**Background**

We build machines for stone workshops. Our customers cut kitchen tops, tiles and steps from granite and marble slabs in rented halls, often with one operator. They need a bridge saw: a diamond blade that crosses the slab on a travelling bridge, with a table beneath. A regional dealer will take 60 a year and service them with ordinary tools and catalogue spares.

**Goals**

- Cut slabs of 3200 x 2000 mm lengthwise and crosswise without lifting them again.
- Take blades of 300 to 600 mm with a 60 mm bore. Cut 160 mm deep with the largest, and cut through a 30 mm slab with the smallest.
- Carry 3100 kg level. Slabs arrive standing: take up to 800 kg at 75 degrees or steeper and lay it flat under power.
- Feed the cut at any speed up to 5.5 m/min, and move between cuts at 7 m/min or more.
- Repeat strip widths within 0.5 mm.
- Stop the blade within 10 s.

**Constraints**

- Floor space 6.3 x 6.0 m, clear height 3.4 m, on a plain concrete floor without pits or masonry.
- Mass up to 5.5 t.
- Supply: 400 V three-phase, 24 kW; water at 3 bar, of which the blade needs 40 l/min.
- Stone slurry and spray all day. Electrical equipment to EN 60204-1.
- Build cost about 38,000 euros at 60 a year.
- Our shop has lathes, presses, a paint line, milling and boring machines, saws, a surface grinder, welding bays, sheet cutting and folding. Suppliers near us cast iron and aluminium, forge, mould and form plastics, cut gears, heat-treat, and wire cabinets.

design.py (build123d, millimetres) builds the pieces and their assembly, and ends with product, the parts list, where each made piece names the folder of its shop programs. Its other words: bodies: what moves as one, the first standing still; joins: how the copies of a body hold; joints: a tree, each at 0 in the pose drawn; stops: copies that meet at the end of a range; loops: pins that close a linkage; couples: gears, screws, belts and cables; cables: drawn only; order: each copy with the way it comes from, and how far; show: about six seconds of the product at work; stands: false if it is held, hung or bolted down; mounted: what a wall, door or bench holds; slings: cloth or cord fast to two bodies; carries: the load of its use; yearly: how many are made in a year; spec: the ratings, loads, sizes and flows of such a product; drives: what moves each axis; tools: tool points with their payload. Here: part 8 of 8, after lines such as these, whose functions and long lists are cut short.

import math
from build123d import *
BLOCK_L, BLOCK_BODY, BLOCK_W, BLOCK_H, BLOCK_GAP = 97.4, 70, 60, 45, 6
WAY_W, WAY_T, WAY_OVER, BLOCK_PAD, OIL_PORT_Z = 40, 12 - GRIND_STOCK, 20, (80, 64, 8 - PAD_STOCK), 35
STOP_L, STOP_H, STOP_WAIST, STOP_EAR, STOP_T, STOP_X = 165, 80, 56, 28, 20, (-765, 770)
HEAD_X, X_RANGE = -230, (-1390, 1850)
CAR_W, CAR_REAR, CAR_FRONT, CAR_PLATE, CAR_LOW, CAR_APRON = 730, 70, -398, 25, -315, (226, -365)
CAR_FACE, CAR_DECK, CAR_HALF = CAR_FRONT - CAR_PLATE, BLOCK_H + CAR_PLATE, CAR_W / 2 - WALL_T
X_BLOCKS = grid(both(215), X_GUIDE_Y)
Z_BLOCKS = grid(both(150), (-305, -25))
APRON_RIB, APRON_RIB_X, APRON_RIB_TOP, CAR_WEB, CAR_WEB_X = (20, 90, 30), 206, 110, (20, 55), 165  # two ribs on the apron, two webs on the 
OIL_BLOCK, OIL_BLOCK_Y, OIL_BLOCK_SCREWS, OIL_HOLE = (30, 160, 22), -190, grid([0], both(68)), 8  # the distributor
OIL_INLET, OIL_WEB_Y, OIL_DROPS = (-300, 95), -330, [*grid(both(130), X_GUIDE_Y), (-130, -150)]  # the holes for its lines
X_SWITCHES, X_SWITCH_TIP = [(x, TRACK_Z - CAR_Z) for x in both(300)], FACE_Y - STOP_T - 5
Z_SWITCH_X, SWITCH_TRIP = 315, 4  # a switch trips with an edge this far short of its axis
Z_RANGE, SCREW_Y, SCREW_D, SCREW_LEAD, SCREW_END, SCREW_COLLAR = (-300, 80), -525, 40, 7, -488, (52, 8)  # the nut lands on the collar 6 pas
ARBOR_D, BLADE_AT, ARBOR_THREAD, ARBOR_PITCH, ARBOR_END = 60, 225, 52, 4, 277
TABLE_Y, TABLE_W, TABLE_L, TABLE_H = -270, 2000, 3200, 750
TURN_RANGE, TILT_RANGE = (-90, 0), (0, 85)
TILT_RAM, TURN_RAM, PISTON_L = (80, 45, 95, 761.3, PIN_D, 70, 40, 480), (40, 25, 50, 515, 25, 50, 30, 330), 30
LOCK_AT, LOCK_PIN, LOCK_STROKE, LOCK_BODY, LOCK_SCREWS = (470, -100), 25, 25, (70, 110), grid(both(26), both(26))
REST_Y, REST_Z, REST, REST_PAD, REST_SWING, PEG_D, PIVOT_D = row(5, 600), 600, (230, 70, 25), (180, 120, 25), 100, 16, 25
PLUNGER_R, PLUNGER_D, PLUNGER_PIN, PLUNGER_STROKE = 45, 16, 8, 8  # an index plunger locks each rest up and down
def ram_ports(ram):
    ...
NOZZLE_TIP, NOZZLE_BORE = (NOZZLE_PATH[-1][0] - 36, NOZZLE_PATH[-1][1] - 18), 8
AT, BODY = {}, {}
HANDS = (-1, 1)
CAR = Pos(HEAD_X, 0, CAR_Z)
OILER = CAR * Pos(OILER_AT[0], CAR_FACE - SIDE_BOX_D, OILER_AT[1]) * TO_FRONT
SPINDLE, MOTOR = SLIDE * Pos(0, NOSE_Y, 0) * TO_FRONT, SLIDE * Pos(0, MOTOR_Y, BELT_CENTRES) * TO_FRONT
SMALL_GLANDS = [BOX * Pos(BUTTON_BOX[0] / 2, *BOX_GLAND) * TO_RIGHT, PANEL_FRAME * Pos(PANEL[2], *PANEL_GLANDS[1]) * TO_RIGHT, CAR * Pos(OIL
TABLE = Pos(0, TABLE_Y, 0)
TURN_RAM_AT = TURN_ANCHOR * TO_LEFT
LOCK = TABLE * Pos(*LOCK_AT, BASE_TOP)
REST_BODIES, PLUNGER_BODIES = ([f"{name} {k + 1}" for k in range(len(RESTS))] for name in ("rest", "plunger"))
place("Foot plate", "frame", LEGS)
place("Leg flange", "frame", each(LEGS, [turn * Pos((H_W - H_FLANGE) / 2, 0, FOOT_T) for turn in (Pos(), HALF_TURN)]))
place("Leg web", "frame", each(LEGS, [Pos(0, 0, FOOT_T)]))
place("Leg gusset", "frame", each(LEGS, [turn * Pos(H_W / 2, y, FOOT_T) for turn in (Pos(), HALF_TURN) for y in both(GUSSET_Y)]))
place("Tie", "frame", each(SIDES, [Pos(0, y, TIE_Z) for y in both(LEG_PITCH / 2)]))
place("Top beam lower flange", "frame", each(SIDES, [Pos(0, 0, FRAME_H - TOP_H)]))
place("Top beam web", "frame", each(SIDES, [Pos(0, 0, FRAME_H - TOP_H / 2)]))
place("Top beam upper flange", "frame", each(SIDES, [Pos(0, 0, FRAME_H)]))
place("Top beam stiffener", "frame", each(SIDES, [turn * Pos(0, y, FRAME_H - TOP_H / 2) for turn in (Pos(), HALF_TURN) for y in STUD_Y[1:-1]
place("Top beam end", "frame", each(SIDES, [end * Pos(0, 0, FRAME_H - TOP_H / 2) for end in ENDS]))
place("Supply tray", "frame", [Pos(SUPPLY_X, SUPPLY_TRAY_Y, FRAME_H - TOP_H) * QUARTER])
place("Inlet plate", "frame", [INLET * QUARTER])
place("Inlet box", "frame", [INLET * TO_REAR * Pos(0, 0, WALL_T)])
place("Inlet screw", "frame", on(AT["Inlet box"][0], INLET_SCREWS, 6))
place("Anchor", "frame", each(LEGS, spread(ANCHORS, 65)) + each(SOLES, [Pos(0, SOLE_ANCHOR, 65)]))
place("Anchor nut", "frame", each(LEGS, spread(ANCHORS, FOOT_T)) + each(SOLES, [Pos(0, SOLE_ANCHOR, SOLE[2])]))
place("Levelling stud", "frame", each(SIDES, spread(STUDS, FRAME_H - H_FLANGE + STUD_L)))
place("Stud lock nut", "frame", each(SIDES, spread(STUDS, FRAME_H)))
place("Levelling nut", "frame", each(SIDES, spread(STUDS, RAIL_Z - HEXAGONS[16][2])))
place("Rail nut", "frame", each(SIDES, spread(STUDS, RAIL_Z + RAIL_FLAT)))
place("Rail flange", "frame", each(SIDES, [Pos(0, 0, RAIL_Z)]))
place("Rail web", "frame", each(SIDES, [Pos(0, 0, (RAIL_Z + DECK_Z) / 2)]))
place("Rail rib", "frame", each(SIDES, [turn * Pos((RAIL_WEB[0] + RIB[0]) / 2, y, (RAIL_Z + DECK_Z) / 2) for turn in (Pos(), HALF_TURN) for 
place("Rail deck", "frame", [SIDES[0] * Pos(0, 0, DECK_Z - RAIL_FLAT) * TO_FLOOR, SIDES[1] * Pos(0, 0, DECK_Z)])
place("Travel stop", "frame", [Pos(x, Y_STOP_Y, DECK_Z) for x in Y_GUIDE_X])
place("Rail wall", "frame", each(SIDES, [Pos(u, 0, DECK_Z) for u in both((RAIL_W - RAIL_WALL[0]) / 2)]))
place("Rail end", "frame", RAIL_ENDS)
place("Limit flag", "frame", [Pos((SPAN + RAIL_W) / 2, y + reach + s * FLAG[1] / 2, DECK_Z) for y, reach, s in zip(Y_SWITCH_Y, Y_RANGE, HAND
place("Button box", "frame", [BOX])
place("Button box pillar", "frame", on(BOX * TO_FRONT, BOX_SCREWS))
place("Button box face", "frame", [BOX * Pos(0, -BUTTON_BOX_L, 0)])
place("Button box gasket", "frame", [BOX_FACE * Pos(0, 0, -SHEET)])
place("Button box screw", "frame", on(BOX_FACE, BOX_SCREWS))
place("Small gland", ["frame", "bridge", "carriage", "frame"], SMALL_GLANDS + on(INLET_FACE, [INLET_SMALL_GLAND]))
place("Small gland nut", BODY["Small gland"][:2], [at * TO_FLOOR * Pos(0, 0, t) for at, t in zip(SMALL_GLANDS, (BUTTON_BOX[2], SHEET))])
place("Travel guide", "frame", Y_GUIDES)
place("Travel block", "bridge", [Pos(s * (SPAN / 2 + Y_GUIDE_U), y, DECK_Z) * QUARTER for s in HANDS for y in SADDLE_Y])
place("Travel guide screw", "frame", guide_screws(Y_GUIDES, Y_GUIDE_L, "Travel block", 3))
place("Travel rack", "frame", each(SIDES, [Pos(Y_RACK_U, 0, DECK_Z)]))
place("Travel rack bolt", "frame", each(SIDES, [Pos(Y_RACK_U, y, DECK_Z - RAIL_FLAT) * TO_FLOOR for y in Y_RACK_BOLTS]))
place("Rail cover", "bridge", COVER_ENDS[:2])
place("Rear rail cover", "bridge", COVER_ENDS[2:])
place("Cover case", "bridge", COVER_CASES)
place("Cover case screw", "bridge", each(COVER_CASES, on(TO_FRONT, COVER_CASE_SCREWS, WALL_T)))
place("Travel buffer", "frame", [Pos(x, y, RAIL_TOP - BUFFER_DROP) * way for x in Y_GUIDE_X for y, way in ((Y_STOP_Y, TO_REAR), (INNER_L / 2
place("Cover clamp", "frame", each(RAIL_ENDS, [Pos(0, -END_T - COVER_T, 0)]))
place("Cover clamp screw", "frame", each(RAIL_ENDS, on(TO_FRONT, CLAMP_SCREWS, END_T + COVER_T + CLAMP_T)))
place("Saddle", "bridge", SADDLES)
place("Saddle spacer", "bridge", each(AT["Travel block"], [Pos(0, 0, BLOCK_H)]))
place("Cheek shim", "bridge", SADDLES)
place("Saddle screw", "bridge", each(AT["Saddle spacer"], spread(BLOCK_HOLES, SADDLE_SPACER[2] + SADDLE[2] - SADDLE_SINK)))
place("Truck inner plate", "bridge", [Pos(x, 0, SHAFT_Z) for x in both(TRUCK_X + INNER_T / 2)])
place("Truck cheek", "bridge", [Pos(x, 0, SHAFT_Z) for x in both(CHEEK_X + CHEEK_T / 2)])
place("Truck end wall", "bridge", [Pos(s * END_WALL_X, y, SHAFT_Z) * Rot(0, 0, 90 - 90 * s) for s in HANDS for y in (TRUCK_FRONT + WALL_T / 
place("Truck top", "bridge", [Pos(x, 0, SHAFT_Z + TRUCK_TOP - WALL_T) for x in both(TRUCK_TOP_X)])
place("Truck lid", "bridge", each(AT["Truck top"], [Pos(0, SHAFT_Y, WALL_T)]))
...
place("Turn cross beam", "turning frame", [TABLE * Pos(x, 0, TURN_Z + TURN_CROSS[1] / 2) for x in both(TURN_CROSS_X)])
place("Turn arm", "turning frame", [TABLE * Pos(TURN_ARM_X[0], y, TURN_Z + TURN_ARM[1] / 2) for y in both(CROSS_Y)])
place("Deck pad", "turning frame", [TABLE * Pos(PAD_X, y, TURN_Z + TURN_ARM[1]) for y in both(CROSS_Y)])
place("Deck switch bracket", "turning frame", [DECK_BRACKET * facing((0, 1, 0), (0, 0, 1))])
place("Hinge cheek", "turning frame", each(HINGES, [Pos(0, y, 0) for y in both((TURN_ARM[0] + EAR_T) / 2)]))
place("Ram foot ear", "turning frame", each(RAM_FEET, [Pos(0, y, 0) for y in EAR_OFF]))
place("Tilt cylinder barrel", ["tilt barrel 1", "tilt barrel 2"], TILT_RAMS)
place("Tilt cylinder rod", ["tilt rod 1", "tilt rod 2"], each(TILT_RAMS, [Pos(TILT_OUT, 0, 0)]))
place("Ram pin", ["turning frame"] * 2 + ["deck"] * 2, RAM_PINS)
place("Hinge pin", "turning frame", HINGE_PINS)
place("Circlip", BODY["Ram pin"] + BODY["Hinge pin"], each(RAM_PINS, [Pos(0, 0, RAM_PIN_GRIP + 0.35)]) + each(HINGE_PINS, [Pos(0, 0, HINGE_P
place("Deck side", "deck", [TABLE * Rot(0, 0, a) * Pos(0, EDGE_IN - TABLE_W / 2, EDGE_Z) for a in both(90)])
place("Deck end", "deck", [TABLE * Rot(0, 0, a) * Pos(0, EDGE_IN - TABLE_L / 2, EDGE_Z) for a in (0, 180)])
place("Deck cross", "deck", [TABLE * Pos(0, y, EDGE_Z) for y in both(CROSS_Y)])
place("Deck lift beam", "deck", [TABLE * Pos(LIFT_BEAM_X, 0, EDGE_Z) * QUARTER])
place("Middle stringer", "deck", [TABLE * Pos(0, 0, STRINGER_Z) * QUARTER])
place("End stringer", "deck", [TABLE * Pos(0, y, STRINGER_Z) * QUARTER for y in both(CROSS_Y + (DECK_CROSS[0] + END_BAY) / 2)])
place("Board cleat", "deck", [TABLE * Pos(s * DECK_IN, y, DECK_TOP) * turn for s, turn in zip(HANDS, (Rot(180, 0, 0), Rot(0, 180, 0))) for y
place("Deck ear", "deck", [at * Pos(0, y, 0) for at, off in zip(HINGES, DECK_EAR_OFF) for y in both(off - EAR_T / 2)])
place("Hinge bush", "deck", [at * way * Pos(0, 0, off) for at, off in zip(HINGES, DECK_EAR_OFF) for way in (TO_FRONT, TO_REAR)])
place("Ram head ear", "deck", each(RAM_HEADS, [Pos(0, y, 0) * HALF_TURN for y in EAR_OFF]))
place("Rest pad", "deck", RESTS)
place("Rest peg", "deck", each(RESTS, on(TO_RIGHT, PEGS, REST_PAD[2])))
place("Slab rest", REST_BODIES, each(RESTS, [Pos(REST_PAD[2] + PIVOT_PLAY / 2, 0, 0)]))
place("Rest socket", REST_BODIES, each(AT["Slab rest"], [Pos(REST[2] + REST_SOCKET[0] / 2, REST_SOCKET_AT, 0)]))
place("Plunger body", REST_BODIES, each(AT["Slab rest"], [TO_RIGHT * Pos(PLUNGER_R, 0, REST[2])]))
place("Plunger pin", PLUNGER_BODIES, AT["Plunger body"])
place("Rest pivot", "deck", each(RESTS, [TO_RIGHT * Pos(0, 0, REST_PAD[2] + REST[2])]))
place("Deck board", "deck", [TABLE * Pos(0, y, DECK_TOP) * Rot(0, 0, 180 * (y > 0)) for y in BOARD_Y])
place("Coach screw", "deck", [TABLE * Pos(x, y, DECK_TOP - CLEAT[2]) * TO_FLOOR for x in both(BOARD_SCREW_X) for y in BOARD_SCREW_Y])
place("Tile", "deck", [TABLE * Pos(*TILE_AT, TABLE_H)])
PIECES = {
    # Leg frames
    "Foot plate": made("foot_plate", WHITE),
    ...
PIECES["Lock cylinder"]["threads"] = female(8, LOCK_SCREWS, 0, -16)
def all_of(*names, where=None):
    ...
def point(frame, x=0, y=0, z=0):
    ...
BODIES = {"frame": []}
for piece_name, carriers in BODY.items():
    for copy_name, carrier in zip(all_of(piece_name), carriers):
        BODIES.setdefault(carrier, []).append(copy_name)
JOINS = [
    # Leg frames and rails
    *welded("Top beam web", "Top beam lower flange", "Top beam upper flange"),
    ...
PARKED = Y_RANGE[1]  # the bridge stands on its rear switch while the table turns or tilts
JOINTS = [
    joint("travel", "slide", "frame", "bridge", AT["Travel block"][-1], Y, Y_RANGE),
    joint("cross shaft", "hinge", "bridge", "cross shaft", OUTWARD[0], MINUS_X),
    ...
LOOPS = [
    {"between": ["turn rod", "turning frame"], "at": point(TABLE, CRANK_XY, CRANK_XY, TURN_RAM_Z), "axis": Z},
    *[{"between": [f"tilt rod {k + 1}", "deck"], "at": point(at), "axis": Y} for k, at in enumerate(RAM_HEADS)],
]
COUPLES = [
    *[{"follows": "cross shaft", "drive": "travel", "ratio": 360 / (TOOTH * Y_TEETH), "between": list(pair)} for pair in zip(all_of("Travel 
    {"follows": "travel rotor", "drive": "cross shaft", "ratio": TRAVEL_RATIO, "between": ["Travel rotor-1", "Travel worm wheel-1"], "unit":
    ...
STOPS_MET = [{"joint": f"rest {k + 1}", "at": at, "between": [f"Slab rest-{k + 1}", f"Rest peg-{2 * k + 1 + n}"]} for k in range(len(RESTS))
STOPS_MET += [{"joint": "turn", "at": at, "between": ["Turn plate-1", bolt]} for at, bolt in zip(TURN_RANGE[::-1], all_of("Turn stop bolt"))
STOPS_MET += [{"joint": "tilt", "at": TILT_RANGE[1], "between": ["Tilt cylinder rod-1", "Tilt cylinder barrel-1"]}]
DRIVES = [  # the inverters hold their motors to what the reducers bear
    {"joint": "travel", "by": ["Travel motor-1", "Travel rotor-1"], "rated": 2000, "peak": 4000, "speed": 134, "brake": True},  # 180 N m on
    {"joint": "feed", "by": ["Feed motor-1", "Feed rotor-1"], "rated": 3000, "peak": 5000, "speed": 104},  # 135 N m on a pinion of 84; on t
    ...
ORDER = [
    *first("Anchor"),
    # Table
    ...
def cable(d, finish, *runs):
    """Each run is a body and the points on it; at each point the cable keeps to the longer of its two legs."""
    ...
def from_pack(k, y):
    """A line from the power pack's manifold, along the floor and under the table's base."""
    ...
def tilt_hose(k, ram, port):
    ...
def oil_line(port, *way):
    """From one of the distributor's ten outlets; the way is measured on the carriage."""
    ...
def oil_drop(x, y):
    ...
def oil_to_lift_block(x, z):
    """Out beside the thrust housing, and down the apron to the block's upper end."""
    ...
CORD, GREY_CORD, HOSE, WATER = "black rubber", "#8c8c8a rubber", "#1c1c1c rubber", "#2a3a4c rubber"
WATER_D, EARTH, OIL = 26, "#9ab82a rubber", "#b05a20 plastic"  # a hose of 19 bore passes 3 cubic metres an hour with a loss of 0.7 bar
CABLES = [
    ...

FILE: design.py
    # Oil: from the oiler to the distributor, and on to the eight guide blocks, the feed rack and the lift screw. The travel blocks and racks are greased with a cover band unclamped
    cable(4, OIL, ("carriage", point(OILER, 16, -106, 27), point(OILER, 50, -140, 30), point(OILER, 55, -180, 45), *[point(SMALL_GLANDS[2], 0, 0, z) for z in (50, 20, -20)], point(CAR, -335, -465, -150), point(CAR, -320, -465, 50),
                   *[point(CAR, OIL_INLET[0], y, OIL_INLET[1]) for y in (CAR_FACE - 25, CAR_FACE, CAR_FRONT, CAR_FRONT + 25)], *[point(CAR, x - CAR_WEB_X, OIL_WEB_Y, OIL_INLET[1]) for x in (-45, -15, 15, 45)],
                   point(CAR, -20, -310, CAR_DECK + 22), point(CAR, 0, OIL_BLOCK_Y - OIL_BLOCK[1] / 2, CAR_DECK + 11))),
    *[oil_line(port, *oil_drop(x, y), (x + math.copysign(14, x), y, OIL_PORT_Z - BLOCK_PAD[2]), (block - math.copysign(BLOCK_L / 2, x), y, OIL_PORT_Z - BLOCK_PAD[2]))
      for port, (x, y), (block, _) in zip((2, 4, 7, 9), OIL_DROPS, X_BLOCKS)],
    *[oil_line(port, *oil_to_lift_block(x, z)) for port, (x, z) in zip((0, 1, 5, 6), Z_BLOCKS)],
    oil_line(3, *oil_drop(*OIL_DROPS[-1]), (-150, -150, 30), (-240, -150, 15.5)),
    oil_line(8, (75, -230, CAR_DECK + 25), (50, CAR_FRONT + 50, CAR_DECK + 26), (50, CAR_FACE - 5, CAR_DECK + 26), (78, CAR_FACE - 14, CAR_DECK + 14), (78, CAR_FACE - 16, 32), (20, SCREW_Y + 55, 22), (0, SCREW_Y + SCREW_D / 2 + 3, 22)),
    *[cable(13, HOSE, ("frame", *from_pack(k + 4, 700), point(TABLE, 0, 620 - 300 * k, 130)), ("turn barrel", point(TURN_RAM_AT, x, -10, 100), point(TURN_RAM_AT, x, 0, TURN_RAM[2] / 2 + 10))) for k, x in enumerate(ram_ports(TURN_RAM))],
    *[cable(13, HOSE, ("frame", *from_pack(k + 6, 500), point(LOCK, -60, 300, -250), point(LOCK, 0, 120, z), point(LOCK, 0, LOCK_BODY[0] / 2, z))) for k, z in enumerate((-40, -90))],
    *[tilt_hose(2 * ram + port, ram, port) for ram in range(2) for port in range(2)],
]

CUT_Y, CUT_Z = 470, -268
CUT_X = [x - HEAD_X - switch - s * (STOP_L / 2 + SWITCH_TRIP) for x, (switch, _), s in zip(STOP_X, X_SWITCHES, HANDS)]  # the stroke that the stop blocks are set to
PINS_OUT, PINS_IN = dict.fromkeys(PLUNGER_BODIES, PLUNGER_STROKE), dict.fromkeys(PLUNGER_BODIES, 0)
SHOW = [
    {"move": {"travel": PARKED, "lift": Z_RANGE[1], "lock": -LOCK_STROKE, **PINS_OUT}, "seconds": 0.8},
    {"move": {"turn": TURN_RANGE[0], **dict.fromkeys(REST_BODIES, REST_SWING)}, "seconds": 0.8},
    {"move": {"lock": 0, **PINS_IN}, "seconds": 0.1},
    {"move": {"tilt": TILT_RANGE[1]}, "seconds": 1},
    {"move": {"tilt": 0}, "seconds": 0.8},
    {"move": {"lock": -LOCK_STROKE, **PINS_OUT}, "seconds": 0.1},
    {"move": {"turn": 0, **dict.fromkeys(REST_BODIES, 0)}, "seconds": 0.8},
    {"move": {"lock": 0, **PINS_IN}, "seconds": 0.1},
    {"move": {"travel": CUT_Y, "feed": CUT_X[0]}, "seconds": 0.8},
    {"move": {"lift": CUT_Z, "spindle": 720}, "seconds": 0.6},
    {"move": {"feed": CUT_X[1], "spindle": 3600}, "seconds": 1.4, "steady": True},
    {"move": {"lift": 0, "spindle": 4320}, "seconds": 0.5},
]

product = {
    "name": "Bridge saw for stone slabs", "yearly": 60, "pieces": PIECES, "bodies": BODIES, "joins": JOINS, "joints": JOINTS, "stops": STOPS_MET, "loops": LOOPS, "couples": COUPLES, "drives": DRIVES,
    "tools": [{"on": "Blade-1", "at": point(SPINDLE, 0, 0, BLADE_AT), "payload_kg": 8},  # a blade of 600
              {"on": "Deck board-6", "at": point(TABLE, 0, 0, TABLE_H), "payload_kg": 800}],  # while it tilts; level, it carries 3100
    "slings": [["Left bellows-1", "bridge", "carriage"], ["Right bellows-1", "bridge", "carriage"], *[[band, "frame", "bridge"] for band in all_of("Rail cover", "Rear rail cover")]],
    "order": ORDER, "show": SHOW,
    "carries": [{"on": all_of("Deck board"), "newtons": 30400}],
    "stands": False, "mounted": all_of("Anchor", "Foot plate", "Base sole"), "cables": CABLES,
    "spec": {"grams": 5000000, "volts": 400, "watts": 24000,
             "flows": [{"of": "water", "bar": 3, "in": point(AT["Water valve"][0], 0, 0, 75), "out": point(AT["Nozzle"][0], NOZZLE_TIP[0] + 4, 0, NOZZLE_TIP[1] + 2), "bore": 5}]},
}
